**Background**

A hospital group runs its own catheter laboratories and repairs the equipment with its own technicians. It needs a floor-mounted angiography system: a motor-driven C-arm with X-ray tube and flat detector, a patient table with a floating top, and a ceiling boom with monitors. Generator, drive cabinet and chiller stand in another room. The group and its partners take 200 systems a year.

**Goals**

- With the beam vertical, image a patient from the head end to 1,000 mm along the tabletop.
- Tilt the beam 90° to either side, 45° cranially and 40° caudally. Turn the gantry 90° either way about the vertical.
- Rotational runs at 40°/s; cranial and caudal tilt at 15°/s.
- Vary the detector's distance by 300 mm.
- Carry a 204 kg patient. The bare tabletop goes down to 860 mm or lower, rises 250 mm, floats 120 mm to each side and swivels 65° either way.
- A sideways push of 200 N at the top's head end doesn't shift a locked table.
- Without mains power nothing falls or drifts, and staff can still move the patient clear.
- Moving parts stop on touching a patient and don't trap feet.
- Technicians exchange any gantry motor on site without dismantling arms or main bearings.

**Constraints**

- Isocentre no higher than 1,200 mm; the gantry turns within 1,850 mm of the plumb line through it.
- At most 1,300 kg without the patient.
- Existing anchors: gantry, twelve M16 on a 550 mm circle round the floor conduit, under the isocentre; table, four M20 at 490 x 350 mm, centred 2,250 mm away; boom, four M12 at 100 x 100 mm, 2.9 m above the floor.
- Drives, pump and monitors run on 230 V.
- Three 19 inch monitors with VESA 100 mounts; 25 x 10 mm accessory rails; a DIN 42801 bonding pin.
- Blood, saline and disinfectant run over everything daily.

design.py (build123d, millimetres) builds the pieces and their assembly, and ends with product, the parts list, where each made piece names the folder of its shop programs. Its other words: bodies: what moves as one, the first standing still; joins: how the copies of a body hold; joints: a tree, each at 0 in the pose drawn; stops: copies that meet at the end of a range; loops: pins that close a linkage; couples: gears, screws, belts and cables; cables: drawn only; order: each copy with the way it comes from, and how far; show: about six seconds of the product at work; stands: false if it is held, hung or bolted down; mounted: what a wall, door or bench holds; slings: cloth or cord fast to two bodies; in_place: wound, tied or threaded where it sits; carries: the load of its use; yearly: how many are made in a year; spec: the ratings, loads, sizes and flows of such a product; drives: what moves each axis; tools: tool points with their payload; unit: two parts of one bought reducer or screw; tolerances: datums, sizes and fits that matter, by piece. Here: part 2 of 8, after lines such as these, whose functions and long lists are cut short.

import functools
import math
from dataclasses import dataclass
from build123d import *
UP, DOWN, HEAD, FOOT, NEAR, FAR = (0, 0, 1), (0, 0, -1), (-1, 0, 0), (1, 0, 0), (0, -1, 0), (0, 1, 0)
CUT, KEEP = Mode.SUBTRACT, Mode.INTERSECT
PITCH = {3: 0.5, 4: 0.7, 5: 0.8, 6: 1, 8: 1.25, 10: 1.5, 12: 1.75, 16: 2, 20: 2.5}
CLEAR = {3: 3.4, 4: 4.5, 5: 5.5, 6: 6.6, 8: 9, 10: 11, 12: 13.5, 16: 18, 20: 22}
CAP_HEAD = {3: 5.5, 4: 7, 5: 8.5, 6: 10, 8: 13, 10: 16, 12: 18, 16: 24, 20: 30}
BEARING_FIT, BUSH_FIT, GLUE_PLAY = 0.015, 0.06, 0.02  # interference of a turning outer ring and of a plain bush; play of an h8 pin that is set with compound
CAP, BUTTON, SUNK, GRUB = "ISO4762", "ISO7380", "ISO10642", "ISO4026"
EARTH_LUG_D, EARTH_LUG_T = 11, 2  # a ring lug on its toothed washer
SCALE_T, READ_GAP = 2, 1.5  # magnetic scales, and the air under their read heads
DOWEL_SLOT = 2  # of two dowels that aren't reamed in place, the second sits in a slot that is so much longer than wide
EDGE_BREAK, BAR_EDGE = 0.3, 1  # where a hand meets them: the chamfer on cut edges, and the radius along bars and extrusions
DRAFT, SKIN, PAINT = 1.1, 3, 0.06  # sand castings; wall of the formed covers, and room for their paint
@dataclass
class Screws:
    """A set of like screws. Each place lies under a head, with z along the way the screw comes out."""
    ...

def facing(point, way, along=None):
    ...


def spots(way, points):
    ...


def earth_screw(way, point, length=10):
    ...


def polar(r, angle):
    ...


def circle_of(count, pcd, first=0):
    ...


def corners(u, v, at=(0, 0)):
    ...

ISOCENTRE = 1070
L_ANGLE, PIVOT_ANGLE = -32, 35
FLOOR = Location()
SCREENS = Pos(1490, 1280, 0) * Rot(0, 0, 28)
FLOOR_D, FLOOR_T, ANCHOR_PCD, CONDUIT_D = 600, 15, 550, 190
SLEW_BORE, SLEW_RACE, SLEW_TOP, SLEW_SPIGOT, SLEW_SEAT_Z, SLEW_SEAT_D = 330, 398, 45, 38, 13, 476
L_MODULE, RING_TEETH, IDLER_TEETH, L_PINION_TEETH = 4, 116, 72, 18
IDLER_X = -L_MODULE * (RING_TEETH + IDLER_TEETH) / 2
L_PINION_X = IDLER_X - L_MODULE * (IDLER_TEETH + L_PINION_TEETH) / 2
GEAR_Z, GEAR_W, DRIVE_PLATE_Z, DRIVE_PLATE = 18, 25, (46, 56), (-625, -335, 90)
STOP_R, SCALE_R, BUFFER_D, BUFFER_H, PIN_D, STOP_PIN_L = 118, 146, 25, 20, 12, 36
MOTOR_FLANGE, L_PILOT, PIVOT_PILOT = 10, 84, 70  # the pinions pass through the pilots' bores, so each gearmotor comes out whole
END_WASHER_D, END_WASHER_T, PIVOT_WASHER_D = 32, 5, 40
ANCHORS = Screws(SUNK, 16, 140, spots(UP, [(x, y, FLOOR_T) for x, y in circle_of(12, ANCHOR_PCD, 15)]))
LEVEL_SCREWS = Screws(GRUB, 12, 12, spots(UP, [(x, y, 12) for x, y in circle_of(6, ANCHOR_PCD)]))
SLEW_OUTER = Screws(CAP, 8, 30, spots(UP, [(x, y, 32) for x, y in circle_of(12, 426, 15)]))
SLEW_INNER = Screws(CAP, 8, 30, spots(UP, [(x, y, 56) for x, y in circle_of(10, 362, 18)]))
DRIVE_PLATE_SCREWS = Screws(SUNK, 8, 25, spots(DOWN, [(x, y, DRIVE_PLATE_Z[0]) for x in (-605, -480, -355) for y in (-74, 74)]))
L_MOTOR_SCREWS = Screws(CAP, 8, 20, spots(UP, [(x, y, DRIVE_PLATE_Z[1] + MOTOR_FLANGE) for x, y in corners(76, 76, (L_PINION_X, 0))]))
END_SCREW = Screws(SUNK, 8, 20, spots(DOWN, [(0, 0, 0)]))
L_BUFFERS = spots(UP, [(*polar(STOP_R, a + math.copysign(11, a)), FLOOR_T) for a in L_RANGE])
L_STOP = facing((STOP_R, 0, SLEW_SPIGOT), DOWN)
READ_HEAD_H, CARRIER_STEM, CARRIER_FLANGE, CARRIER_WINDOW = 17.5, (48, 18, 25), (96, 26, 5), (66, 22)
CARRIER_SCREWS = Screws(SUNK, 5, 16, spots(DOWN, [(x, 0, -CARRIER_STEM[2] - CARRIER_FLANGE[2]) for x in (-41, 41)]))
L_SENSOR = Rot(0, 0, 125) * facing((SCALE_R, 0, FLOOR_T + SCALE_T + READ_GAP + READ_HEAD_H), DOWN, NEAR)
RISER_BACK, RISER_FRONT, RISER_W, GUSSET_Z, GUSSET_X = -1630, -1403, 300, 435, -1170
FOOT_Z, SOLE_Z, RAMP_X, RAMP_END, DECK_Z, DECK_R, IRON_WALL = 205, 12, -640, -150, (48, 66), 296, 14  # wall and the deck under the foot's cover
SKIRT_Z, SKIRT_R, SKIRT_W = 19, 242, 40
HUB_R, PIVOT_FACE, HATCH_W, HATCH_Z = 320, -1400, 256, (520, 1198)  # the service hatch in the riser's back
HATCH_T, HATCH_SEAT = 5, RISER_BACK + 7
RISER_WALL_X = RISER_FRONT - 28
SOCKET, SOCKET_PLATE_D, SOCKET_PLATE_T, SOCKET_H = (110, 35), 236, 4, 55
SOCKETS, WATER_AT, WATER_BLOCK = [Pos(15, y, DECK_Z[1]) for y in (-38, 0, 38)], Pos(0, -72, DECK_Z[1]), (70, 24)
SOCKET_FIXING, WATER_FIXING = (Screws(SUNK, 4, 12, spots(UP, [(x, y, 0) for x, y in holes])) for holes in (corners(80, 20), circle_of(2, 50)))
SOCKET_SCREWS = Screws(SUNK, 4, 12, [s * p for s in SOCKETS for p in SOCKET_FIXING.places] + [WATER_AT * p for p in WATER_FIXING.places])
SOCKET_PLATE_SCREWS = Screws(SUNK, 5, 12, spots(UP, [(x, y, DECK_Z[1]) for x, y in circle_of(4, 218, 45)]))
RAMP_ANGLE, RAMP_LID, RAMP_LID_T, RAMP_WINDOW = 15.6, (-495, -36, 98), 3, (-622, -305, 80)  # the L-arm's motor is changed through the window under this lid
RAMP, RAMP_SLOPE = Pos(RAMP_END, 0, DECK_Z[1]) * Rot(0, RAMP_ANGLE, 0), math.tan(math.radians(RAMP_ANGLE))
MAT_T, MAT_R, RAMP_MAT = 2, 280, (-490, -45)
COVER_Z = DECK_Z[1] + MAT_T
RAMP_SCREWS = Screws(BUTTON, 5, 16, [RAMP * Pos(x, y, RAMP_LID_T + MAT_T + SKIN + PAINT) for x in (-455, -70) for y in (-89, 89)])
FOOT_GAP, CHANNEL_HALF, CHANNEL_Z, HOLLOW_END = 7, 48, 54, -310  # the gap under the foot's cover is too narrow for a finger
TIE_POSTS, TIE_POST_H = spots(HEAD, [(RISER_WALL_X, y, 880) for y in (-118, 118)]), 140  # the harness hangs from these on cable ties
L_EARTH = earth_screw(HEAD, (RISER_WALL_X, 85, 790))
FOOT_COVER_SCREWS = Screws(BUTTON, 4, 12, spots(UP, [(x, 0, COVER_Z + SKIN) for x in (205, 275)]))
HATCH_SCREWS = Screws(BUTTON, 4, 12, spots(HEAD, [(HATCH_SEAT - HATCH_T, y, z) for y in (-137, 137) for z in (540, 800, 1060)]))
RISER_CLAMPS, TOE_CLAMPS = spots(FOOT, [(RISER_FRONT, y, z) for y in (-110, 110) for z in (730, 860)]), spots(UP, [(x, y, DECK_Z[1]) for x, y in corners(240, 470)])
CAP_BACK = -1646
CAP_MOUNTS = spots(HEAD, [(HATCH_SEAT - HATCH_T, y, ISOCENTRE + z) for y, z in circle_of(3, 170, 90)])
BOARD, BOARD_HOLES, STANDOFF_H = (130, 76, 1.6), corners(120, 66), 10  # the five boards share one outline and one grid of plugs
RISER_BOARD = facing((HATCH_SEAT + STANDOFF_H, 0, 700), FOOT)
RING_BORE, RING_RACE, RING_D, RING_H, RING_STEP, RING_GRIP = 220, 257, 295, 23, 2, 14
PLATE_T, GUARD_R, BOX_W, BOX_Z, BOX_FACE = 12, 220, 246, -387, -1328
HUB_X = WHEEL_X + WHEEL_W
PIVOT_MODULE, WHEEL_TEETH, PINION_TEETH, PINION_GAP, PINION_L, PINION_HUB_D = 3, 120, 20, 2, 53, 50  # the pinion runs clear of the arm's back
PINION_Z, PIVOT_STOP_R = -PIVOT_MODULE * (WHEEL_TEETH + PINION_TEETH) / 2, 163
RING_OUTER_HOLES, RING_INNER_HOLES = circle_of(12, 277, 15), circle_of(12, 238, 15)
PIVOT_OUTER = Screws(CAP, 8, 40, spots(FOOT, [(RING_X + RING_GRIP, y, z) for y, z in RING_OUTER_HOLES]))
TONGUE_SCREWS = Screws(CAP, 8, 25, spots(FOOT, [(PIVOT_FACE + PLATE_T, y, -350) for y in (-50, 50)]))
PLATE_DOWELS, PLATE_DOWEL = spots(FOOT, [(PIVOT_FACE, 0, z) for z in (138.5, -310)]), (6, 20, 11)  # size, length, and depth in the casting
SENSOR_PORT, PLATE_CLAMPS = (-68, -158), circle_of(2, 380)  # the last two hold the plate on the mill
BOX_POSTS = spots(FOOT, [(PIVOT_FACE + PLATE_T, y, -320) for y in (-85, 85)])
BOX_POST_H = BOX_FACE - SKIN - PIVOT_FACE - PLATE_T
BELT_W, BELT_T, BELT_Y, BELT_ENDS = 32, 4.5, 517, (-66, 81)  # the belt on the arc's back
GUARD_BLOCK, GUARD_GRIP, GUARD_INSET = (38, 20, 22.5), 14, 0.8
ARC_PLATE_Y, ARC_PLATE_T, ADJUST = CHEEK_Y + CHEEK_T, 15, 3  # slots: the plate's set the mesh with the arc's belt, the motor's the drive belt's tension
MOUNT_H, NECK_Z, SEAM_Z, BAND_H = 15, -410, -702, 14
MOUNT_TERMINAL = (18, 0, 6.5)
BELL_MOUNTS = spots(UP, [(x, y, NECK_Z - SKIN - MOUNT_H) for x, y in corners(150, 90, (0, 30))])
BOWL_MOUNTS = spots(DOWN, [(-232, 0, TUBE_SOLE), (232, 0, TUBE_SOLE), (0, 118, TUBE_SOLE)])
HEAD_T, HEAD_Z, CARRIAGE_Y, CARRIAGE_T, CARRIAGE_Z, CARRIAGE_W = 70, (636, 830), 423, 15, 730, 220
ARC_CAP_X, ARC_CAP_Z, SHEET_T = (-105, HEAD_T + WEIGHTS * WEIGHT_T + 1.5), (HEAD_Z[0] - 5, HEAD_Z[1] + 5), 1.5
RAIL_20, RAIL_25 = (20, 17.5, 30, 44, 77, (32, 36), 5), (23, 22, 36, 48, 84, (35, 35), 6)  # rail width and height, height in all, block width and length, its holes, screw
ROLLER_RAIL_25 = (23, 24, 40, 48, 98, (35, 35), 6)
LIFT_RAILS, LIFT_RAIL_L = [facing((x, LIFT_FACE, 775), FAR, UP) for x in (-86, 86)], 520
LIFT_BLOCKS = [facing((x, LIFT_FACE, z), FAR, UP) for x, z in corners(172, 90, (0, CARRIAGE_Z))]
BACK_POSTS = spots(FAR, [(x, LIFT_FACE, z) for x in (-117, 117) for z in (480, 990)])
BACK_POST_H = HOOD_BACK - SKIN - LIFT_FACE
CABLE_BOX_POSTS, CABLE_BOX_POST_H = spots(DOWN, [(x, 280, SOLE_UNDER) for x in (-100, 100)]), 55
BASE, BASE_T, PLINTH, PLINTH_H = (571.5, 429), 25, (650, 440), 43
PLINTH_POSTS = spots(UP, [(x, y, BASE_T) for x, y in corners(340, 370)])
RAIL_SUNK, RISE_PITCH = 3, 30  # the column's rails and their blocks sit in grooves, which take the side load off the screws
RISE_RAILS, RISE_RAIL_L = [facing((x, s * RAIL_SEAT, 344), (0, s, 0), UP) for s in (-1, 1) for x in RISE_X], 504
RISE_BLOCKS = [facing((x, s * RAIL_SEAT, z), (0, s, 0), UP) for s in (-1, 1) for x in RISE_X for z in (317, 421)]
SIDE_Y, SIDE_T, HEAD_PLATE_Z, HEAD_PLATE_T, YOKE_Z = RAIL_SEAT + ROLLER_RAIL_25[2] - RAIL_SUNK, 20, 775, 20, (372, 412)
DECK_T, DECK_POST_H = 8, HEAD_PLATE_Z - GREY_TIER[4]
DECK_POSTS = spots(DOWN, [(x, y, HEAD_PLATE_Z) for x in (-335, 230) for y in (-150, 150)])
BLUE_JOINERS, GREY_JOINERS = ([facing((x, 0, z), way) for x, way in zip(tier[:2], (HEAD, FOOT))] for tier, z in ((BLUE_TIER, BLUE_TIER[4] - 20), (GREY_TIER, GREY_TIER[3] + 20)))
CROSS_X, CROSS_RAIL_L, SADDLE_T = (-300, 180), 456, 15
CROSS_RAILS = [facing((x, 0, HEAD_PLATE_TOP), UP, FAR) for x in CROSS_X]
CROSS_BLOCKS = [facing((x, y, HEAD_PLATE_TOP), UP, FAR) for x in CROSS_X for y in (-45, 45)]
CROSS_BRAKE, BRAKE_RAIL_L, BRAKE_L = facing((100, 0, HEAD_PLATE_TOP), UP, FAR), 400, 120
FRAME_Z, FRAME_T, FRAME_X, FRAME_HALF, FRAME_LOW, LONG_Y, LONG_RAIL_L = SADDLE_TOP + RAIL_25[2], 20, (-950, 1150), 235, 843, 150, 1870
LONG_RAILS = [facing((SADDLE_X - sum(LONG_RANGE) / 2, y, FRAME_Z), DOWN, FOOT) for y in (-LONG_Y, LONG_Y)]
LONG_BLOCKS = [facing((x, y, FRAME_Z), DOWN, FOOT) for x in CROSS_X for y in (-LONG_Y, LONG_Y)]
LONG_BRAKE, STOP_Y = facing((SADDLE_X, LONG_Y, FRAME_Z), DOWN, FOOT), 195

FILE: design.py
# ---- Monitor boom, about the middle of the screens' faces
MONITOR, MONITOR_PITCH, MONITOR_Z, VESA, VESA_T = (415, 60, 340), 445, 1800, 100, 5
BEAM, BEAM_Z, HANDLE_D, HANDLE_HALF, HANDLE_Z, HANDLE_BEND = (25, 70), 1785, 28, 740, (1523, 1968), 110
BEAM_Y = MONITOR[1] + VESA_T + BEAM[0] / 2
MONITORS = [Pos(k * MONITOR_PITCH, 0, 0) for k in (-1, 0, 1)]
MONITOR_SCREWS = Screws(CAP, 4, 12, [m * facing((x, MONITOR[1] + VESA_T, z), FAR) for m in MONITORS for x, z in corners(VESA, VESA, (0, BEAM_Z))])
STEM_D, DROP_D, DROP_WALL, DROP_Z = 70, 80, 5, (2014, 2440)
DROP_Y = BEAM_Y + BEAM[0] / 2 + STEM_D / 2
# Bushes, link and gas springs in the boom
KNUCKLE_H, KNUCKLE_W, KNUCKLE_REACH, PIN_RISE, PIN_TOP, JOURNAL_D, BUSH_D, BUSH_FLANGE, COLLAR_T, SPINDLE_BORE = 124, 84, 72, 70, 98, 50, 55, 2, 5, 24
WAVE_H, WAVE_T, WAVE_PRESS = 2, 0.6, 0.2  # a wave washer in each swivel takes up the end play and gives the drag; it is drawn so far into what it presses
FORK_H = PIN_TOP - PIN_RISE + 32
BOOM_L, BOOM_SLOPE, STUB_H, STRUT_Y, STRUT_X, EYE_W, SPACER_L = 720, 8, 200, 24.7, 400, 12, 12.3
KNUCKLE = SCREENS * Pos(0, DROP_Y, DROP_Z[1] + COLLAR_T + WAVE_H + BUSH_FLANGE)
BOOM_RUN, BOOM_RISE = polar(BOOM_L, BOOM_SLOPE)
BOOM_HEAD = KNUCKLE * Pos(2 * KNUCKLE_REACH + BOOM_RUN, 0, BOOM_RISE) * Rot(0, 0, 180)
BOOM = BOOM_HEAD * Pos(KNUCKLE_REACH, 0, PIN_TOP) * Rot(0, BOOM_SLOPE, 0)
LINK = BOOM_HEAD * Pos(KNUCKLE_REACH, 0, PIN_TOP - PIN_RISE) * Rot(0, BOOM_SLOPE, 0)
STRUT_WAY = (BOOM * Pos(STRUT_X, 0, 0)).position - LINK.position
STRUT_L = STRUT_WAY.length
STRUTS = [Location(Plane(LINK.position, x_dir=Plane(BOOM).y_dir, z_dir=STRUT_WAY)) * Pos(y, 0) for y in (-STRUT_Y, STRUT_Y)]
LUG_W, BOOM_PIN_D, BOOM_PIN_R, BOOM_PIN_ANGLE, BOOM_PIN_L, BOOM_PIN_DEPTH, EYE_D, PLUG_D = 22, 10, 45, 45, 36, 25, PIN_D + 0.03, STEM_D - 0.3
SPINDLE_LOW = KNUCKLE * Pos(0, 0, -BUSH_FLANGE - WAVE_H) * Rot(0, 0, BOOM_PIN_ANGLE + 180)
SPINDLE_HIGH = BOOM_HEAD * Pos(0, 0, KNUCKLE_H + BUSH_FLANGE + WAVE_H) * Rot(0, 0, BOOM_PIN_ANGLE + 180) * Rot(180, 0, 0)
JOURNAL_L, RETAINER_D, RETAINER_T = KNUCKLE_H + 2 * BUSH_FLANGE + WAVE_H, 66, 8
RETAINER_SCREWS = Screws(CAP, 6, 20, [Pos(x, y, JOURNAL_L + RETAINER_T) for x, y in circle_of(4, 38, 45)])
BOOM_SWIVEL = 180 - math.degrees(math.asin((LUG_W + BOOM_PIN_D) / 2 / BOOM_PIN_R))
BOOM_STOPS = [facing((*polar(BOOM_PIN_R, BOOM_PIN_ANGLE), z), way) for z, way in ((0, DOWN), (KNUCKLE_H, UP))]
PIN_SET_SCREW = Screws(GRUB, 6, 10, [Pos(KNUCKLE_REACH, 0, PIN_TOP + PIN_D / 2 + 10)])
# The arm hangs on shoulder screws with lock nuts, and turns on them in flanged bushes
ARM_HALF, ARM_T, EYE_BUSH_D, EYE_FLANGE, SHOULDER_L = KNUCKLE_W / 2 + 1, 4, 16, 2.5, 100
EYE_BUSHES = [[facing((x, s * (ARM_HALF + ARM_T), 0), (0, s, 0)) for x in (0, BOOM_L)] for s in (-1, 1)]
BOOM_TOP, BOOM_PORT_D = 42, 24
# A pin through the arm runs in a curved slot in the head, whose ends stop the lift
BOOM_LIFT, LIFT_STOP_R, LIFT_STOP_ANGLE, LIFT_SLOT_W = (-10, 20), 32, 220, PIN_D + 0.5
LIFT_STOP = Pos(polar(LIFT_STOP_R, LIFT_STOP_ANGLE)[0], 0, polar(LIFT_STOP_R, LIFT_STOP_ANGLE)[1])
# Earth straps bridge each joint of the boom
RETAINER_EARTH, ARM_EARTH = earth_screw(UP, (42, 0, JOURNAL_L + RETAINER_T)), earth_screw(UP, (540, -20, BOOM_TOP), 6)
HEAD_KNUCKLE_EARTH, DROP_KNUCKLE_EARTH = (earth_screw(way, (66, 36.5, z)) for z, way in ((0, DOWN), (KNUCKLE_H, UP)))


# ---- Features
def side(y):
    """The plane at y on which a sketch has x and z; it extrudes toward -y."""
    return Plane.XZ.offset(-y)


def outline(*points):
    """A closed outline through corners (u, v) or (u, v, radius)."""
    with BuildSketch() as sketch:
        Polygon(*[p[:2] for p in points], align=None)
        for u, v, *radius in points:
            if radius:
                fillet(sketch.vertices().sort_by_distance((u, v, 0))[0], radius[0])
    return sketch.sketch


def oblong(u0, u1, v0, v1, r=0):
    return outline(*[(*p, r) if r else p for p in ((u0, v0), (u1, v0), (u1, v1), (u0, v1))])


def stadium(length, wide):
    with BuildSketch() as sketch:
        SlotOverall(length, wide)
    return sketch.sketch


def hexagon(flats):
    with BuildSketch() as sketch:
        RegularPolygon(flats / 2, 6, major_radius=False)
    return sketch.sketch


def strip(points, t, r):
    """The section of sheet of thickness t whose outside runs through points, turning left, with inner radius r."""
    ways = [(Vector(b) - Vector(a)).normalized() for a, b in zip(points, points[1:])]
    normals = [Vector(-w.Y, w.X) for w in ways]
    shifts = [normals[0], *((a + b) / (1 + a.dot(b)) for a, b in zip(normals, normals[1:])), normals[-1]]
    inner = [tuple(Vector(p) + s * t)[:2] for p, s in zip(points, shifts)]
    return outline(points[0], *[(*p, r + t) for p in points[1:-1]], points[-1], inner[-1], *[(*p, r) for p in inner[-2:0:-1]], inner[0])


def block(x0, x1, y0, y1, z0, z1, mode=Mode.ADD):
    with Locations(((x0 + x1) / 2, (y0 + y1) / 2, (z0 + z1) / 2)):
        Box(abs(x1 - x0), abs(y1 - y0), abs(z1 - z0), mode=mode)


def rod(d, z0, z1, places=(FLOOR,), mode=Mode.ADD):
    """A cylinder from z0 to z1 along the z of each place."""
    with Locations(*[p * Pos(0, 0, (z0 + z1) / 2) for p in places]):
        Cylinder(d / 2, abs(z1 - z0), mode=mode)


def turned(*points, at=FLOOR, mode=Mode.ADD):
    """A body of revolution about the z of its place, through corners (radius, z)."""
    revolve(at * Plane.XZ.location * outline(*points), Axis(at), mode=mode)


def seat(r0, r1, floor, face):
    """A bearing's seat about z: a ring-shaped recess from the face to its floor."""
    turned((r0, floor), (r1, floor), (r1, face), (r0, face), mode=CUT)


def faces_at(shape, axis, *levels):
    return [face for level in levels for face in shape.faces().filter_by(axis).filter_by_position(axis, level - 0.01, level + 0.01)]


def cut_edges(shape, axis, *levels):
    """The edges of a sheet's faces at these levels, but for those where a bend begins."""
    curved = shape.faces().filter_by(GeomType.CYLINDER)
    bent = lambda face, edge: any(edge in bend.edges() and bend.normal_at(edge @ 0.5).dot(face.normal_at()) > 0.999 for bend in curved)
    return ShapeList(edge for face in faces_at(shape, axis, *levels) for edge in face.edges() if not bent(face, edge))


def clearance(screws, grip, sink=0):
    """Holes for the shanks through the grip; counterbores or countersinks for the heads."""
    rod(CLEAR[screws.d], -grip, 0, screws.places, CUT)
    if screws.kind == SUNK:
        head = 1.12 * screws.d
        with Locations(*[p * Pos(0, 0, -head / 2) for p in screws.places]):
            Cone(0, head, head, mode=CUT)
    if sink:
        rod(CAP_HEAD[screws.d] + (1 if screws.d < 8 else 2), 0, sink, screws.places, CUT)


def tapped(screws, through=0):
    """Threads for the screws: through a wall that ends so far under the heads, or blind."""
    pitch = PITCH[screws.d]
    rod(screws.d, -(through or screws.length + 2 * pitch), 0, screws.places, CUT)
    if not through:
        rod(round(screws.d - pitch + 0.01, 1), -screws.length - 4 * pitch, 0, screws.places, CUT)


def studs(d, length, places):
    """The threaded studs of buffers, posts and rollers that stand on these places."""
    return Screws("stud", d, length, places)


def moved(frame, screws):
    return Screws(screws.kind, screws.d, screws.length, [frame * p for p in screws.places])


def topping(d, length, places, height, kind=BUTTON):
    """The screws that hold a cover on posts or mounts."""
    return Screws(kind, d, length, [p * Pos(0, 0, height) for p in places])


def slots(screws, grip):
    """Clearance holes drawn out along the x of each place."""
    for place in screws.places:
        extrude(place * stadium(2 * ADJUST + CLEAR[screws.d], CLEAR[screws.d]), -grip, mode=CUT)


def dowel_seats(d, depth, places):
    """A reamed hole for the first of two dowels, and for the second a close slot that points at the first."""
    first, second = places
    rod(d, 0, depth, [first], CUT)
    extrude(Plane(second.position, first.position - second.position, Plane(second).z_dir) * stadium(d + DOWEL_SLOT, d), depth, mode=CUT)


def gear_outline(module, teeth, turn=0):
    """Involute teeth of 20 degrees with the hob's root fillets, one of them on the x axis."""
    pitch, pressure, fillet_r = module * teeth / 2, math.radians(20), 0.4 * module
    base, tip, root = pitch * math.cos(pressure), pitch + module, pitch - 1.25 * module
    involute = lambda a: math.tan(a) - a
    start, edges = max(base, root + fillet_r), []
    half = lambda r: r * ((math.pi / 2 - 0.025) / teeth + involute(pressure) - involute(math.acos(base / r))) if r >= start else half(start)
    for k in range(teeth):
        at = lambda r, s, wider=0, k=k: polar(r, turn + 360 * k / teeth + s * math.degrees((half(r) + wider) / r))
        for s in (-1, 1):
            edges.append(Edge.make_three_point_arc(at(start, s), at(0.58 * start + 0.42 * tip, s), at(tip, s)))
            edges += [Edge.make_line(at(root + fillet_r, s), at(start, s))] if start > root + fillet_r else []
            edges.append(Edge.make_three_point_arc(at(root, s, fillet_r), at(root + 0.3 * fillet_r, s, 0.3 * fillet_r), at(root + fillet_r, s)))
        edges.append(Edge.make_three_point_arc(at(tip, -1), at(tip, 0), at(tip, 1)))
        edges.append(Edge.make_line(at(root, 1, fillet_r), at(root, -1, fillet_r, k + 1)))
    return Face(Wire(edges))


def hull(*wheels):
    """The outline of a belt round wheels (u, v, radius), taken counterclockwise; a negative radius is one that it passes with its back."""
    runs = []
    for (u0, v0, r0), (u1, v1, r1) in zip(wheels, wheels[1:] + wheels[:1]):
        out = math.degrees(math.atan2(v1 - v0, u1 - u0) - math.acos((r0 - r1) / math.hypot(u1 - u0, v1 - v0)))
        runs.append((out, Vector(u0, v0) + Vector(polar(r0, out)), Vector(u1, v1) + Vector(polar(r1, out))))
    edges = [Edge.make_line(a, b) for _, a, b in runs if (a - b).length > 0.01]
    for (u, v, r), (a0, _, p), (a1, q, _) in zip(wheels, runs[-1:] + runs, runs):
        wrap = (a1 - a0) % 360 if r > 0 else -((a0 - a1) % 360)
        edges.append(Edge.make_three_point_arc(p, Vector(u, v) + Vector(polar(r, a0 + wrap / 2)), q))
    face = Face(Wire(edges))
    return face if face.normal_at().Z > 0 else -face


def stack(rows, edge, wall=0):
    """A cover's body, lofted through rows and rounded at its closed end; with wall, the room inside it."""
    sections, way = [], math.copysign(1, rows[-1][0] - rows[0][0])
    for k, (z, *sides, r) in enumerate(rows):
        a, b = rows[max(k - 1, 0)], rows[min(k + 1, len(rows) - 1)]
        slopes = [(b[i] - a[i]) / (b[0] - a[0]) for i in range(1, 5)]
        drop = way * wall * (k == len(rows) - 1)
        x0, x1, y0, y1 = (v + inward * wall * math.hypot(1, s) - s * drop for v, s, inward in zip(sides, slopes, (1, -1, 1, -1)))
        sections.append(Plane.XY.offset(z - drop) * oblong(x0, x1, y0, y1, r - wall))
    with BuildPart() as body:
        loft(sections)
        fillet(body.faces().sort_by(Axis.Z)[-1 if way > 0 else 0].edges(), edge - wall)
    return body.part


def cup(plane, plan, depth, draft, edge, wall=0):
    """A drafted cover's body that stands on the plane, for a plan(inset); with wall, the room inside it."""
    with BuildPart() as body:
        extrude(plane * plan(wall / math.cos(math.radians(draft))), depth - wall, dir=plane.z_dir, taper=draft)
        fillet(body.faces().sort_by(Axis(plane.origin, plane.z_dir))[-1].edges(), edge - wall)
    return body.part


def shell(body):
    """Adds a formed cover: its body less the room inside."""
    add(body())
    add(body(SKIN), mode=CUT)


def hollow(place, across, deep, wall=0):
    """The ball that presses a shallow dish into a formed cover."""
    r = (across**2 / 4 + deep**2) / (2 * deep)
    return place * Pos(0, 0, r - deep) * Rot(90, 0, 0) * Rot(0, 0, 90) * Solid.make_sphere(r + wall)


# ---- Standard parts
@functools.cache
def make_screw(kind, d, length):
    r, tip = d / 2, min(0.12 * d, 0.6)
    head, high = {CAP: (CAP_HEAD[d] / 2, d), BUTTON: (0.95 * d, 0.55 * d), SUNK: (1.12 * d, 0), GRUB: (r, 0)}[kind]
    crown = {CAP: [(r, 0), (head, 0), (head, 0.9 * high), (0.9 * head, high)], BUTTON: [(r, 0), (head, 0), (head, 0.15 * high), (0.8 * head, 0.6 * high), (0.42 * head, high)], SUNK: [(r, r - head), (head, 0)], GRUB: [(r, 0)]}[kind]
    with BuildPart() as screw:
        turned((0, -length), (r - tip, -length), (r, tip - length), *crown, (0, high))
        with BuildSketch(Plane.XY.offset(high)):
            RegularPolygon({CAP: 0.4, GRUB: 0.25}.get(kind, 0.31) * d, 6, major_radius=False)
        extrude(amount=-(0.55 if kind == CAP else 0.35) * d, mode=CUT)
    return screw.part


def set_of(frame, screws):
    return [frame * p * make_screw(screws.kind, screws.d, screws.length) for p in screws.places]


def make_sleeve(outer, bore, z0, z1):
    with BuildPart() as sleeve:
        rod(outer, z0, z1)
        rod(bore, z0, z1, mode=CUT)
    return sleeve.part


def make_dowel(d, length):
    with BuildPart() as dowel:
        turned((0, 0), (0.4 * d, 0), (d / 2, 0.1 * d), (d / 2, length - 0.1 * d), (0.4 * d, length), (0, length))
    return dowel.part


@functools.cache
def make_post(d, high, stud, flats):
    """A hexagon spacer with a stud below and a thread above."""
    with BuildPart() as post:
        extrude(hexagon(flats), high)
        rod(d, -stud, 0)
        rod(d, high - min(3 * d, high - 2), high, mode=CUT)
    return post.part


@functools.cache
def make_mount():
    """A rubber bobbin, M5 stud and thread, on which a cover floats."""
    with BuildPart() as mount:
        rod(20, 0, MOUNT_H)
        rod(5, -8, 0)
        rod(5, MOUNT_H - 8, MOUNT_H, mode=CUT)
    return mount.part


@functools.cache
def make_sensing_mount():
    """A bobbin with a break contact in it, which opens when the cover is pushed a millimetre; its terminals stand out along x."""
    with BuildPart() as mount:
        add(make_mount())
        block(8, MOUNT_TERMINAL[0], -4, 4, 2, 11)
    return mount.part


@functools.cache
def make_buffer(high=BUFFER_H, stud=10, long=10):
    """A urethane buffer on a threaded stud."""
    with BuildPart() as buffer:
        rod(BUFFER_D, 0, high)
        fillet(buffer.edges().sort_by(Axis.Z)[-1], 2)
        rod(stud, -long, 0)
    return buffer.part


@functools.cache
def make_earth_lug():
    # The ring lugs and the toothed washer under one screw are drawn as one ring
    with BuildPart() as lug:
        rod(EARTH_LUG_D, -EARTH_LUG_T, 0)
        rod(5.3, -EARTH_LUG_T, 0, mode=CUT)
    return lug.part


def make_grommet(hole, lip=3):
    """Its collar lies on z = 0; its ribs are drawn as one face, a little over the hole."""
    r = hole / 2
    with BuildPart() as grommet:
        turned((r - 2, -7), (r - 0.5, -7), (r + 0.2, -6), (r + 0.2, 0), (r + lip, 0), (r + lip, 3, 1), (r - 2, 3))
    return grommet.part


def make_tube_plug(outer, bore, hole=0, high=8):
    """Its ribs are drawn as one face, a little over the bore."""
    with BuildPart() as plug:
        turned((hole / 2, -12), (bore / 2 - 0.5, -12), (bore / 2 + 0.25, -10), (bore / 2 + 0.25, 0), (outer / 2 + 0.5, 0), (outer / 2 + 0.5, high, 0.4 * high), (hole / 2, high))
    return plug.part


def make_nut(d, flats, high):
    with BuildPart() as nut:
        with BuildSketch():
            RegularPolygon(flats / 2, 6, major_radius=False)
            Circle(d / 2, mode=CUT)
        extrude(amount=high)
    return nut.part


def sensor_screws(*places):
    return Screws(CAP, 4, 20, [place * Pos(x, 0, 12) for place in places for x in (-15, 15)])


def guard_screws(guards):
    return Screws(CAP, 5, 25, [place * Pos(x, 0, GUARD_GRIP) for place in guards for x in (-10, 10)])


@functools.cache
def make_read_head(high=19.5):
    with BuildPart() as head:
        extrude(oblong(-22, 22, -8, 8, 3), high)
        clearance(sensor_screws(FLOOR), 12, sink=high)
    return head.part


def carrier_flange(play=0):
    u, v, _ = CARRIER_FLANGE
    return oblong(-u / 2 - play, u / 2 + play, -v / 2 - play, v / 2 + play, 6)


def carrier_window():
    u, v = CARRIER_WINDOW
    return oblong(-u / 2, u / 2, -v / 2, v / 2, 6)


@functools.cache
def make_head_carrier():
    """Its stem's length sets the read head's gap; the window beside the stem passes the head's plug."""
    u, v, long = CARRIER_STEM
    with BuildPart() as carrier:
        extrude(oblong(-u / 2, u / 2, -v / 2, v / 2, 3), -long)
        extrude(Plane.XY.offset(-long) * carrier_flange(), -CARRIER_FLANGE[2])
        tapped(sensor_screws(FLOOR))
        clearance(CARRIER_SCREWS, CARRIER_FLANGE[2])
    return carrier.part


def make_scale(r, angle=360):
    """A flat steel ring or segment with the coded magnetic layer vulcanised to its face."""
    with BuildPart() as scale:
        revolve(Plane.XZ * oblong(r - 5, r + 5, 0, SCALE_T), Axis.Z, angle)
    return scale.part


def make_scale_tape(length):
    with BuildPart() as tape:
        block(-length / 2, length / 2, -5, 5, 0, SCALE_T)
    return tape.part


@functools.cache
def make_limit_switch(length, back, plate):
    """A threaded barrel with its lock nut; its face lies so far back from z = 0, the front of the plate that it is screwed through."""
    with BuildPart() as switch:
        rod(12, -back - length, -back)
        extrude(Plane.XY.offset(-plate) * hexagon(17), -4)
    return switch.part


def switch_tail(switch):
    return 0, 0, -switch[1] - switch[0]


# Gearmotors: gearbox square and height, motor frame and length, shaft, its reach from the mounting face, bolt square and thread
L_MOTOR, PIVOT_MOTOR = (100, 85, 60, 210, 25, GEAR_Z - DRIVE_PLATE_Z[1], 76, 8), (116, 120, 80, 255, 32, PIVOT_FACE - HUB_X + PINION_GAP, 98, 8)
ARC_MOTOR, JACK_MOTOR = (80, 72, 60, 180, 20, ARC_PLATE_Y - BELT_Y + 17, 60, 6), (120, 95, 80, 200, 50, 110, 98, 8)
THREAD_DEPTH, JACK_SHANK = 18, 35


def motor_holes(motor):
    return spots(DOWN, [(x, y, 0) for x, y in corners(motor[6], motor[6])])


def motor_plug(motor):
    size, high, frame, length = motor[:4]
    return size / 2 + length - 30, frame / 2 + 12, high - frame / 2 - 2


def make_gearmotor(motor, flange=0, pilot=0):
    """Right-angle gearbox, servo, brake and encoder; the mounting face lies on z = 0 and the motor points along x. Without a flange it has tapped holes."""
    size, high, frame, length, shaft, reach, _, thread = motor
    axis = facing((size / 2, 0, high - frame / 2 - 2), FOOT)
    with BuildPart() as case:
        extrude(oblong(-size / 2, size / 2, -size / 2, size / 2, 8), flange or high)
        if flange:
            rod(size - 12, flange, high)
        rod(frame - 12, 10 - size / 2, length, [axis])
        extrude(axis * Pos(0, 0, 25) * oblong(-frame / 2, frame / 2, -frame / 2, frame / 2, 9), length - 85)
        rod(20, -20, 0, [facing(motor_plug(motor), FAR)])
        if pilot:
            rod(pilot - 0.04, -5, 0)
        rod(shaft + 0.1, *((-5, 30) if reach < 0 else (high - 30, high)), mode=CUT)
        rod(CLEAR[thread] if flange else thread, -(flange or THREAD_DEPTH), 0, motor_holes(motor), CUT)
    return case.part


def keyed(shaft, z0, z1, play=0, mode=Mode.ADD):
    """A shaft or bore with its DIN 6885 key; over 30 mm it has two, opposite each other."""
    wide, proud = (10, 3) if shaft > 30 else (8, 3) if shaft > 22 else (6, 2.5) if shaft > 17 else (3, 1.2)
    reach = shaft / 2 + proud + play
    rod(shaft, z0, z1, mode=mode)
    block(-reach if shaft > 30 else 0, reach, -wide / 2, wide / 2, z0, z1, mode)


def set_screw(d, length, shaft, z):
    """It bears on the shaft opposite the key."""
    return Screws(GRUB, d, length, [facing((-shaft / 2 - length, 0, z), HEAD)])


def set_screw_hole(screw, outside):
    rod(screw.d, -screw.length - 1, outside, screw.places, CUT)


ARC_SET_SCREW, JACK_SET_SCREW = set_screw(6, 10, 20, BELT_W / 2 + 1), set_screw(6, 10, 20, JACK_MOTOR[5] - 7)
LIFT_SET_SCREWS, COLLAR_SCREW = (set_screw(4, 4, 10, 8), set_screw(4, 12, 10, 8)), set_screw(6, 8, PIN_D, 0)


def make_pinion_shaft(motor, wide, shoulder=END_WASHER_D):
    """The end screw draws the pinion against the shoulder."""
    shaft, reach = motor[4:6]
    with BuildPart() as output:
        rod(shaft, reach + wide, 30)
        rod(shoulder, reach + wide, -5.5)
        keyed(shaft, reach + END_WASHER_T + 1, reach + wide)
        tapped(moved(Pos(0, 0, reach), END_SCREW))
    return output.part


def make_pulley_shaft():
    _, high, _, _, shaft, reach, *_ = ARC_MOTOR
    with BuildPart() as output:
        rod(shaft, high - 30, reach)
        keyed(shaft, reach - BELT_W - 2, reach)
    return output.part


def make_jack_hub():
    _, high, _, _, hub, reach, *_ = JACK_MOTOR
    with BuildPart() as output:
        rod(hub, high - 30, reach)
        keyed(20, reach - JACK_SHANK, reach, 0.3, CUT)
        set_screw_hole(JACK_SET_SCREW, hub / 2)
    return output.part


def rail_screws(rail, length, places, screw, pitch=120):
    count = int((length - 30) // pitch) + 1  # at 120, every second hole of the 60 mm pitch
    return Screws(CAP, rail[6], screw, [p * Pos(pitch * (k - (count - 1) / 2), 0, rail[1] - rail[6] - 3) for p in places for k in range(count)])


def block_screws(rail, places, grip, screw):
    return Screws(CAP, rail[6], screw, [p * Pos(x, y, rail[2] + grip) for p in places for y, x in corners(*rail[5])])


@functools.cache
def make_rail(rail, length, pitch=120):
    """A profile rail along x."""
    w, h = rail[0] / 2, rail[1]
    with BuildPart() as part:
        extrude(Plane.YZ * outline((-w, 0), (w, 0), (w, h - 12), (w - 2.5, h - 9.5), (w - 2.5, h - 7), (w, h - 4.5), (w, h), (-w, h), (-w, h - 4.5), (2.5 - w, h - 7), (2.5 - w, h - 9.5), (-w, h - 12)), length / 2, both=True)
        clearance(rail_screws(rail, length, [FLOOR], 0, pitch), h, sink=10)
    return part.part


@functools.cache
def make_block(rail):
    w, h, high, wide, length, _, thread = rail
    w = w / 2 + 0.03
    with BuildPart() as part:
        block(-length / 2, length / 2, -wide / 2, wide / 2, 6, high)
        extrude(Plane.YZ * outline((-w, 0), (w, 0), (w, h - 12), (w - 2.5, h - 9.5), (w - 2.5, h - 7), (w, h - 4.5), (w, h + 0.03), (-w, h + 0.03), (-w, h - 4.5), (2.5 - w, h - 7), (2.5 - w, h - 9.5), (-w, h - 12)), length, both=True, mode=CUT)
        rod(thread, -10, 0, block_screws(rail, [FLOOR], 0, 0).places, CUT)
    return part.part


def make_rail_brake():
    """A block whose springs press two shoes on the rail through wedges; the geared actuator that frees them lies beside it."""
    half = BRAKE_L / 2
    with BuildPart() as brake:
        add(make_block(RAIL_25))
        block(-half, half, RAIL_25[3] / 2, 74, 6, RAIL_25[2] - 2)
    return brake.part


def make_pulley(teeth, pitch, wide, bore, screw):
    """A toothed belt pulley from z = 0 up, with a flange beyond each side."""
    r, flange = teeth * pitch / math.pi / 2 - 0.1 * pitch, 0.5 + 0.1 * pitch
    with BuildPart() as pulley:
        with BuildSketch():
            Circle(r)
            with PolarLocations(r, teeth):
                Circle(0.26 * pitch, mode=CUT)
        extrude(amount=wide)
        rod(2 * r + 4 + 0.4 * pitch, 0, flange, [Pos(0, 0, z) for z in (-flange, wide)])
        keyed(bore, -flange, wide + flange, 0.3, CUT)
        set_screw_hole(screw, r)
    return pulley.part


def make_board():
    with BuildPart() as board:
        extrude(oblong(-BOARD[0] / 2, BOARD[0] / 2, -BOARD[1] / 2, BOARD[1] / 2), BOARD[2])
        rod(3.2, 0, BOARD[2], [Pos(p) for p in BOARD_HOLES], CUT)
    return board.part


def make_gantry_board():
    return make_board()


def make_lift_board():
    return make_board()


def make_table_board():
    return make_board()


def make_panel_board():
    return make_board()


def make_stick_box_board():
    return make_board()


def joiner_screws(places):
    return Screws(BUTTON, 4, 6, [p * Pos(x, 0) for p in places for x in (-18, 18)])


def half_of(screws, s):
    return Screws(screws.kind, screws.d, screws.length, [p for p in screws.places if p.position.Y * s > 0])


def board_posts(place):
    return [place * Pos(x, y, -STANDOFF_H) for x, y in BOARD_HOLES]


def board_screws(*places):
    return topping(3, 8, [p for place in places for p in board_posts(place)], STANDOFF_H + BOARD[2], CAP)


LIFT_RAIL_SCREWS, LIFT_BLOCK_SCREWS = rail_screws(RAIL_20, LIFT_RAIL_L, LIFT_RAILS, 20), block_screws(RAIL_20, LIFT_BLOCKS, CARRIAGE_T - 6, 16)
RISE_RAIL_SCREWS, RISE_BLOCK_SCREWS = rail_screws(ROLLER_RAIL_25, RISE_RAIL_L, RISE_RAILS, 25, RISE_PITCH), block_screws(ROLLER_RAIL_25, RISE_BLOCKS, SIDE_T - RAIL_SUNK - 6, 20)
CROSS_RAIL_SCREWS, CROSS_BLOCK_SCREWS = rail_screws(RAIL_25, CROSS_RAIL_L, CROSS_RAILS, 25), block_screws(RAIL_25, [*CROSS_BLOCKS, CROSS_BRAKE], SADDLE_T - 7, 16)
CROSS_RAIL_SCREWS.places += rail_screws(RAIL_25, BRAKE_RAIL_L, [CROSS_BRAKE], 25).places
LONG_RAIL_SCREWS, LONG_BLOCK_SCREWS = rail_screws(RAIL_25, LONG_RAIL_L, LONG_RAILS, 25), block_screws(RAIL_25, [*LONG_BLOCKS, LONG_BRAKE], SADDLE_T - 7, 16)
CAP_SCREWS, BELL_SCREWS, BOWL_SCREWS = (topping(5, 10, mounts, MOUNT_H + SKIN + PAINT) for mounts in (CAP_MOUNTS, BELL_MOUNTS, BOWL_MOUNTS))
BOX_SCREWS, BACK_SCREWS = topping(5, 10, BOX_POSTS, BOX_POST_H + SKIN), topping(5, 10, BACK_POSTS, BACK_POST_H + SKIN)
CABLE_BOX_SCREWS = topping(4, 10, CABLE_BOX_POSTS, CABLE_BOX_POST_H + SHEET_T)
BLUE_JOINER_SCREWS, GREY_JOINER_SCREWS = joiner_screws(BLUE_JOINERS), joiner_screws(GREY_JOINERS)
PLINTH_POST_H = PLINTH_H - 2 - BASE_T
PLINTH_SCREWS, DECK_SCREWS = topping(4, 10, PLINTH_POSTS, PLINTH_POST_H + 2), topping(5, 16, DECK_POSTS, DECK_POST_H + DECK_T)


# ---- Floor bearing
def make_floor_plate():
    """The slewing ring stands on a milled seat, whose inner wall is its pilot."""
    pilot = SLEW_RACE / 2 - 0.05
    with BuildPart() as plate:
        with BuildSketch():
            Circle(FLOOR_D / 2)
            Circle(CONDUIT_D / 2, mode=CUT)
        extrude(amount=FLOOR_T)
        seat(pilot, SLEW_SEAT_D / 2, SLEW_SEAT_Z, FLOOR_T)
        clearance(ANCHORS, FLOOR_T)
        tapped(SLEW_OUTER, through=32)
        tapped(studs(10, 10, L_BUFFERS), through=FLOOR_T)
        rod(LEVEL_SCREWS.d, -FLOOR_T, FLOOR_T, LEVEL_SCREWS.places, CUT)
    return plate.part


def bulkhead(size, fixing):
    u, v = size
    with BuildPart() as housing:
        extrude(Plane.XY.offset(-SOCKET_PLATE_T) * oblong(-u / 2, u / 2, -v / 2, v / 2, 4), -SOCKET_H)
        tapped(fixing)
    return housing.part


def make_floor_socket():
    """It turns with the L-arm; the site's cables plug in from below and take up the twist in the floor's pit."""
    return bulkhead(SOCKET, SOCKET_FIXING)


def make_water_coupling():
    return bulkhead(WATER_BLOCK, WATER_FIXING)


def make_socket_plate():
    with BuildPart() as plate:
        rod(SOCKET_PLATE_D, DECK_Z[1] - SOCKET_PLATE_T, DECK_Z[1])
        extrude(oblong(-SOCKET_PLATE_D, -50, -CHANNEL_HALF, CHANNEL_HALF, 8), DECK_Z[1], mode=CUT)
        clearance(SOCKET_SCREWS, SOCKET_PLATE_T)
        clearance(SOCKET_PLATE_SCREWS, SOCKET_PLATE_T)
    return plate.part


def make_slewing_gear():
    with BuildPart() as ring:
        extrude(Plane.XY.offset(SLEW_SEAT_Z) * gear_outline(L_MODULE, RING_TEETH, L_ANGLE), GEAR_Z + GEAR_W - SLEW_SEAT_Z)
        turned((0, SLEW_SEAT_Z), (SLEW_RACE / 2 + 0.5, SLEW_SEAT_Z), (SLEW_RACE / 2, SLEW_SEAT_Z + 0.5), (SLEW_RACE / 2, 24), (SLEW_RACE / 2 + 5, 29), (SLEW_RACE / 2, 34), (SLEW_RACE / 2, SLEW_TOP), (0, SLEW_TOP), mode=CUT)
        clearance(SLEW_OUTER, 20, sink=12)
    return ring.part


def make_slewing_hub():
    r = SLEW_RACE / 2 - 0.04
    with BuildPart() as ring:
        turned((SLEW_BORE / 2, FLOOR_T + 2), (r, FLOOR_T + 2), (r, 24), (r + 5, 29), (r, 34), (r, SLEW_TOP), (SLEW_BORE / 2, SLEW_TOP))
        tapped(SLEW_INNER, through=40)
    return ring.part


# ---- L-arm
def foot_plan(half, r, back):
    """The foot seen from above: parallel sides that flare from the ramp's top to the round hub."""
    touch = polar(r, math.degrees(math.atan2(half, RAMP_X) - math.acos(r / math.hypot(RAMP_X, half))))
    with BuildSketch() as plan:
        with BuildLine():
            run = [(touch[0], -touch[1]), (RAMP_X, -half), (back, -half), (back, half), (RAMP_X, half), touch]
            Polyline(*run) if back < RAMP_X else Polyline(*run[:2], *run[-2:])
            ThreePointArc(touch, (r, 0), run[0])
        make_face()
    return plan.sketch


def riser_front_view(half, reach):
    """The riser's round head, seen along the pivot's axis."""
    with BuildSketch() as view:
        with BuildLine():
            Polyline((half, ISOCENTRE), (half, 600), (reach, 300), (reach, -100), (-reach, -100), (-reach, 300), (-half, 600), (-half, ISOCENTRE))
            ThreePointArc((-half, ISOCENTRE), (0, ISOCENTRE + half), (half, ISOCENTRE))
        make_face()
    return view.sketch

def ramp_lid_outline():
    x0, x1, half = RAMP_LID
    return oblong(x0, x1, -half, half, 12)


@functools.cache
def l_arm_body():
    half, top, crest = RISER_W / 2, ISOCENTRE + RISER_W / 2 + 20, DECK_Z[1] + RAMP_SLOPE * (RAMP_END - RAMP_X - 12)
    rear = [(RAMP_X, FOOT_Z), (GUSSET_X, FOOT_Z), (RISER_FRONT, GUSSET_Z), (RISER_FRONT, top), (RISER_BACK, top), (RISER_BACK, SOLE_Z)]
    with BuildPart() as toe:
        extrude(Plane.XZ * outline((RAMP_X - 20, SKIRT_Z), (DECK_R + 30, SKIRT_Z), (DECK_R + 30, DECK_Z[1]), (RAMP_END, DECK_Z[1]), (RAMP_X + 12, crest), (RAMP_X - 20, crest)), DECK_R + 10, both=True, taper=DRAFT)
        extrude(foot_plan(half - 13, DECK_R, RAMP_X - 30), top, mode=KEEP)
        extrude(RAMP * ramp_lid_outline(), -6)
    with BuildPart() as body:
        extrude(Plane.XZ * outline(*rear, (RAMP_X, SOLE_Z)), half, both=True, taper=DRAFT)
        fillet([e for f in body.faces().filter_by(Axis.Y) for e in f.edges() if SOLE_Z + 5 < e.center().Z < top - 5 and e.center().X < RAMP_X - 5], 12)
        extrude(Plane.YZ * riser_front_view(half + 1.5, 400), 2000, both=True, mode=KEEP)
        add(toe.part)
    return body.part


def skirt_well(stock):
    """The room for the gears inside the skirt; the seat and the spigot for the slewing ring stand into it."""
    with BuildPart() as well:
        extrude(Plane.XY.offset(-10) * foot_plan(RISER_W / 2 - 13 - SKIRT_W, SKIRT_R, RAMP_X), DECK_Z[0] + 10)
        fillet(well.faces().sort_by(Axis.Z)[-1].edges(), 4)
        rod(SLEW_RACE, SLEW_TOP - stock, DECK_Z[0], mode=CUT)
        rod(SLEW_BORE - 0.1 + 2 * stock, SLEW_SPIGOT - stock, DECK_Z[0], mode=CUT)
    return well.part


@functools.cache
def l_arm_room(stock=0):
    """The core: the hollow with its windows, each running on as a print; it leaves the stock on the slewing ring's seat."""
    wall, inner = IRON_WALL + 2, RISER_W / 2 - IRON_WALL
    profile = outline((RISER_BACK + wall, SOLE_Z + wall, 8), (RAMP_X - 18, SOLE_Z + wall, 8), (RAMP_X - 18, 76, 8), (HOLLOW_END, 76, 5), (HOLLOW_END, FOOT_Z - wall - 4 - RAMP_SLOPE * (HOLLOW_END - RAMP_X), 5), (RAMP_X - 14, FOOT_Z - wall, 30), (GUSSET_X - 7, FOOT_Z - wall, 30), (RISER_FRONT - wall, GUSSET_Z - 7, 30), (RISER_FRONT - wall, 600, 30), (RISER_WALL_X, 660, 30), (RISER_WALL_X, 1250), (RISER_BACK + wall + 6, 1250), (RISER_BACK + wall + 6, 480, 30), (RISER_BACK + wall, 440, 30))
    plan = [(RISER_BACK, -inner), (RAMP_X - 70, -inner), (RAMP_X - 20, 13 - inner), (RAMP_X, 13 - inner), (-200, -232)]
    hatch = outline((-HATCH_W / 2, HATCH_Z[0] + 20, 20), (HATCH_W / 2, HATCH_Z[0] + 20, 20), (HATCH_W / 2, HATCH_Z[1], HATCH_W / 2 - 0.5), (-HATCH_W / 2, HATCH_Z[1], HATCH_W / 2 - 0.5))
    with BuildPart() as room:
        extrude(Plane.XZ * profile, DECK_R, both=True)
        extrude(outline(*plan, *[(x, -y) for x, y in plan[::-1]]), 1300, mode=KEEP)
        extrude(Plane.YZ * riser_front_view(inner, 400), 2000, both=True, mode=KEEP)
        extrude(Plane.YZ.offset(RISER_BACK - 50) * hatch, 90)
        extrude(Plane.YZ.offset(RISER_BACK - 50) * hatch_outline(-1), HATCH_SEAT - RISER_BACK + 50)
        rod(RING_RACE - 1, -50, 50, [facing((PIVOT_FACE, 0, ISOCENTRE), FOOT)])
        extrude(Plane.YZ.offset(PIVOT_FACE) * oblong(-61, 61, ISOCENTRE + PINION_Z - 61, ISOCENTRE + PINION_Z + 61, 12), 50, both=True)
        extrude(Plane.XY.offset(-40) * oblong(-1450, -1050, -58, 58, 30), 90)
        extrude(Plane.XY.offset(-40) * oblong(-900, -345, -58, 58, 20), 125)
        extrude(Plane.XY.offset(CHANNEL_Z) * oblong(-360, 0, -CHANNEL_HALF, CHANNEL_HALF), 30)
        extrude(Plane.XY.offset(CHANNEL_Z) * oblong(-335, 0, -CHANNEL_HALF, CHANNEL_HALF), 90)
        extrude(Plane.XY.offset(-10) * oblong(-205, 0, -CHANNEL_HALF, CHANNEL_HALF, 10), 100)
        extrude(Plane.XY.offset(80) * oblong(*RAMP_WINDOW[:2], -RAMP_WINDOW[2], RAMP_WINDOW[2], 15), 150)
        block(RAMP_X - 30, RAMP_X + 30, -45, 45, 100, FOOT_Z - wall)
        rod(200, -10, 145)
        add(skirt_well(stock))
    return room.part


def hatch_outline(inset=0):
    half = RISER_W / 2 - 6 - inset
    return outline((-half, HATCH_Z[0] + inset, 12), (half, HATCH_Z[0] + inset, 12), (half, ISOCENTRE + half, half - 0.5), (-half, ISOCENTRE + half, half - 0.5))


def pivot_pad():
    with BuildSketch() as pad:
        Circle(RISER_W / 2 - 2)
        add(outline((-92, 0), (-72, -372, 15), (72, -372, 15), (92, 0)))
    return pad.sketch


def drive_pocket():
    return oblong(DRIVE_PLATE[0] - 1, DRIVE_PLATE[1] + 1, -DRIVE_PLATE[2] - 1, DRIVE_PLATE[2] + 1, 11)


def make_l_arm():
    head = Pos(0, 0, ISOCENTRE)
    with BuildPart() as arm:
        add(l_arm_body())
        extrude(Plane.YZ.offset(PIVOT_FACE) * Pos(0, ISOCENTRE) * pivot_pad(), -12)
        add(l_arm_room(), mode=CUT)
        extrude(Plane.XY.offset(DRIVE_PLATE_Z[1]) * drive_pocket(), -15, mode=CUT)
        rod(SOCKET_PLATE_D + 1, DECK_Z[1] - SOCKET_PLATE_T, DECK_Z[1], mode=CUT)
        clearance(SLEW_INNER, 12, sink=50)
        tapped(DRIVE_PLATE_SCREWS, through=31)
        for screws in (HATCH_SCREWS, FOOT_COVER_SCREWS, SOCKET_PLATE_SCREWS, RAMP_SCREWS, L_EARTH, studs(8, 12, TIE_POSTS), moved(head, PIVOT_OUTER), moved(head, TONGUE_SCREWS)):
            tapped(screws)
        extrude(L_SENSOR * carrier_window(), -40, mode=CUT)
        extrude(L_SENSOR * Pos(0, 0, -CARRIER_STEM[2]) * carrier_flange(0.2), -15, mode=CUT)
        tapped(moved(L_SENSOR, CARRIER_SCREWS), through=DECK_Z[1] - SLEW_SPIGOT)
        rod(PIN_D, -STOP_PIN_L / 2 - 1, 0, [L_STOP], CUT)
        rod(PLATE_DOWEL[0], -PLATE_DOWEL[2] - 1, 0, [head * p for p in PLATE_DOWELS], CUT)
        rod(11, -40, 0, [head * facing((PIVOT_FACE, *SENSOR_PORT), FOOT)], CUT)
        rod(7, -40, 0, RISER_CLAMPS, CUT)
        rod(7, SKIRT_Z - DECK_Z[1], 0, TOE_CLAMPS, CUT)
    return arm.part


def foot_cover_form(wall=0):
    """The cover as it lies on its tool: the ramp runs on past the cover's open end."""
    top, over = COVER_Z + SKIN - wall, (RAMP_LID_T + MAT_T + SKIN - wall) / math.cos(math.radians(RAMP_ANGLE))
    knee = RAMP_END + (DECK_Z[1] + over - top) / RAMP_SLOPE
    rear, half, r = RAMP_X - 40, RISER_W / 2 + 17, HUB_R + 1
    with BuildPart() as body:
        extrude(Plane.XY.offset(SOLE_Z - 15) * hull((0, 0, r - wall), (RAMP_X - 60, 0, half - 20 - wall)), FOOT_Z + 90, taper=3)
        extrude(Plane.XZ * outline((rear - 200, -20), (r + 10, -20), (r + 10, top), (knee, top, 120 + wall), (rear - 200, top + RAMP_SLOPE * (knee - rear + 200))), r + 10, both=True, mode=KEEP)
        fillet([e for e in body.edges() if min(v.Z for v in e.vertices()) > 50 and abs(e.position_at(0.5).Y) + abs(e.position_at(0.5).X) > 130], 14 - wall)
    return body.part


def make_foot_cover():
    with BuildPart() as cover:
        shell(foot_cover_form)
        block(RAMP_X, 400, -400, 400, FOOT_GAP, 400, KEEP)
        clearance(FOOT_COVER_SCREWS, SKIN)
        clearance(RAMP_SCREWS, SKIN + 1)
    return cover.part


def make_ramp_lid():
    with BuildPart() as lid:
        extrude(ramp_lid_outline(), RAMP_LID_T)
        clearance(moved(RAMP.inverse(), RAMP_SCREWS), RAMP_LID_T + MAT_T + SKIN + 1)
    return lid.part


def make_deck_mat():
    """Rigid eyelets take the clamping of the cover's screws."""
    with BuildPart() as mat:
        with BuildSketch(Plane.XY.offset(DECK_Z[1])):
            Circle(MAT_R)
            add(oblong(RAMP_END + 15, MAT_R, -MAT_R, MAT_R), mode=KEEP)
        extrude(amount=MAT_T)
        clearance(FOOT_COVER_SCREWS, SKIN + MAT_T)
    return mat.part


def make_ramp_mat():
    with BuildPart() as mat:
        extrude(Plane.XY.offset(RAMP_LID_T) * oblong(*RAMP_MAT, -RAMP_LID[2], RAMP_LID[2], 12), MAT_T)
        clearance(moved(RAMP.inverse(), RAMP_SCREWS), MAT_T + SKIN + 1)
    return mat.part


def make_foot_seal():
    """It lies on the casting and laps the cover's rear edge, so that spills run down over the cover."""
    top = DECK_Z[1] + RAMP_SLOPE * (RAMP_END - RAMP_X) + (RAMP_LID_T + MAT_T + SKIN + PAINT) / math.cos(math.radians(RAMP_ANGLE))
    with BuildPart() as seal:
        extrude(Plane.XZ * outline((RAMP_X - 16, FOOT_Z), (RAMP_X, FOOT_Z), (RAMP_X, top), (RAMP_X + 8, top - 8 * RAMP_SLOPE), (RAMP_X + 8, top - 1), (RAMP_X - 1, top + 2)), RISER_W / 2 - 14, both=True)
    return seal.part


def make_drive_plate():
    x0, x1, half = DRIVE_PLATE
    with BuildPart() as plate:
        extrude(Plane.XY.offset(DRIVE_PLATE_Z[0]) * oblong(x0, x1, -half, half, 12), DRIVE_PLATE_Z[1] - DRIVE_PLATE_Z[0])
        rod(L_PILOT, *DRIVE_PLATE_Z, [Pos(L_PINION_X, 0)], CUT)
        rod(32, *DRIVE_PLATE_Z, [Pos(IDLER_X, 0)], CUT)
        clearance(DRIVE_PLATE_SCREWS, 10)
        tapped(L_MOTOR_SCREWS, through=20)
    return plate.part


IDLER_BEARING_Z, STUD_SEAT_D = GEAR_Z + END_WASHER_T, 32.06


def make_idler_stud():
    low, top = IDLER_BEARING_Z, DRIVE_PLATE_Z[1]
    with BuildPart() as stud:
        turned((0, low + 0.3), (12, low + 0.3), (12.5, low + 0.8), (12.5, low + 15), (15.5, low + 15), (STUD_SEAT_D / 2, low + 15.5), (STUD_SEAT_D / 2, top), (19, top), (19, top + 5), (0, top + 5))
        tapped(moved(Pos(0, 0, GEAR_Z), END_SCREW))
    return stud.part


def end_washer(d):
    with BuildPart() as washer:
        rod(d, 0, END_WASHER_T)
        clearance(END_SCREW, END_WASHER_T)
    return washer.part


def make_end_washer():
    return end_washer(END_WASHER_D)


def make_pivot_washer():
    return end_washer(PIVOT_WASHER_D)


def make_idler_gear():
    with BuildPart() as gear:
        extrude(gear_outline(L_MODULE, IDLER_TEETH), GEAR_W)
        turned((0, 0), (26.5, 0), (26 - BEARING_FIT / 2, 0.5), (26 - BEARING_FIT / 2, 20), (23, 20), (23, GEAR_W), (0, GEAR_W), mode=CUT)
    return gear.part


def make_l_pinion():
    with BuildPart() as gear:
        extrude(gear_outline(L_MODULE, L_PINION_TEETH), GEAR_W)
        keyed(L_MOTOR[4], 0, GEAR_W, 0.3, CUT)
        rod(END_WASHER_D + 1, 0, END_WASHER_T, mode=CUT)
    return gear.part


def make_hatch():
    with BuildPart() as hatch:
        extrude(Plane.YZ.offset(HATCH_SEAT) * hatch_outline(), -HATCH_T)
        chamfer(cut_edges(hatch.part, Axis.X, HATCH_SEAT - HATCH_T), EDGE_BREAK)
        clearance(HATCH_SCREWS, HATCH_T)
        tapped(studs(5, 8, CAP_MOUNTS), through=HATCH_T)
        tapped(studs(3, 5, board_posts(RISER_BOARD)), through=HATCH_T)
    return hatch.part


def riser_cap_body(wall=0):
    rim, depth = GUARD_R - 18, PIVOT_FACE - 1 - CAP_BACK
    with BuildPart() as body:
        at = facing((PIVOT_FACE - 1, 0, ISOCENTRE), HEAD)
        turned((0, 0), (rim - 1.01 * wall, 0), (rim - 32 - 0.9 * wall, depth - wall, 18 - wall), (0, depth - wall), at=at)
    return body.part


def make_riser_cap():
    with BuildPart() as cap:
        shell(riser_cap_body)
        extrude(Plane.XY * oblong(RISER_BACK - 4, PIVOT_FACE + 20, -RISER_W / 2 - 3, RISER_W / 2 + 3, 10), ISOCENTRE, mode=CUT)
        clearance(CAP_SCREWS, SKIN + 1)
    return cap.part


# ---- Pivot
def ring_race(r, z):
    return [(r, z - 4), (r + 4, z), (r, z + 4)]


def make_ring_outer(tapped_holes=False):
    """The outer ring of the crossed-roller bearing, 220 x 295 x 25."""
    holes = Screws(CAP, 8, 0, spots(UP, [(x, y, RING_H if tapped_holes else RING_GRIP) for x, y in RING_OUTER_HOLES]))
    with BuildPart() as ring:
        turned((RING_RACE / 2, 0), *ring_race(RING_RACE / 2, 8), (RING_RACE / 2, RING_H), (RING_D / 2, RING_H), (RING_D / 2, 0))
        tapped(holes, through=RING_H) if tapped_holes else clearance(holes, RING_GRIP, sink=10)
    return ring.part


def make_ring_inner():
    r, top = RING_RACE / 2 - 0.04, RING_H + RING_STEP
    with BuildPart() as ring:
        turned((r, RING_STEP), *ring_race(r, 8), (r, top), (RING_BORE / 2, top), (RING_BORE / 2, RING_STEP))
        clearance(Screws(CAP, 8, 0, spots(DOWN, [(x, y, top - RING_GRIP) for x, y in RING_INNER_HOLES])), RING_GRIP, sink=10)
    return ring.part
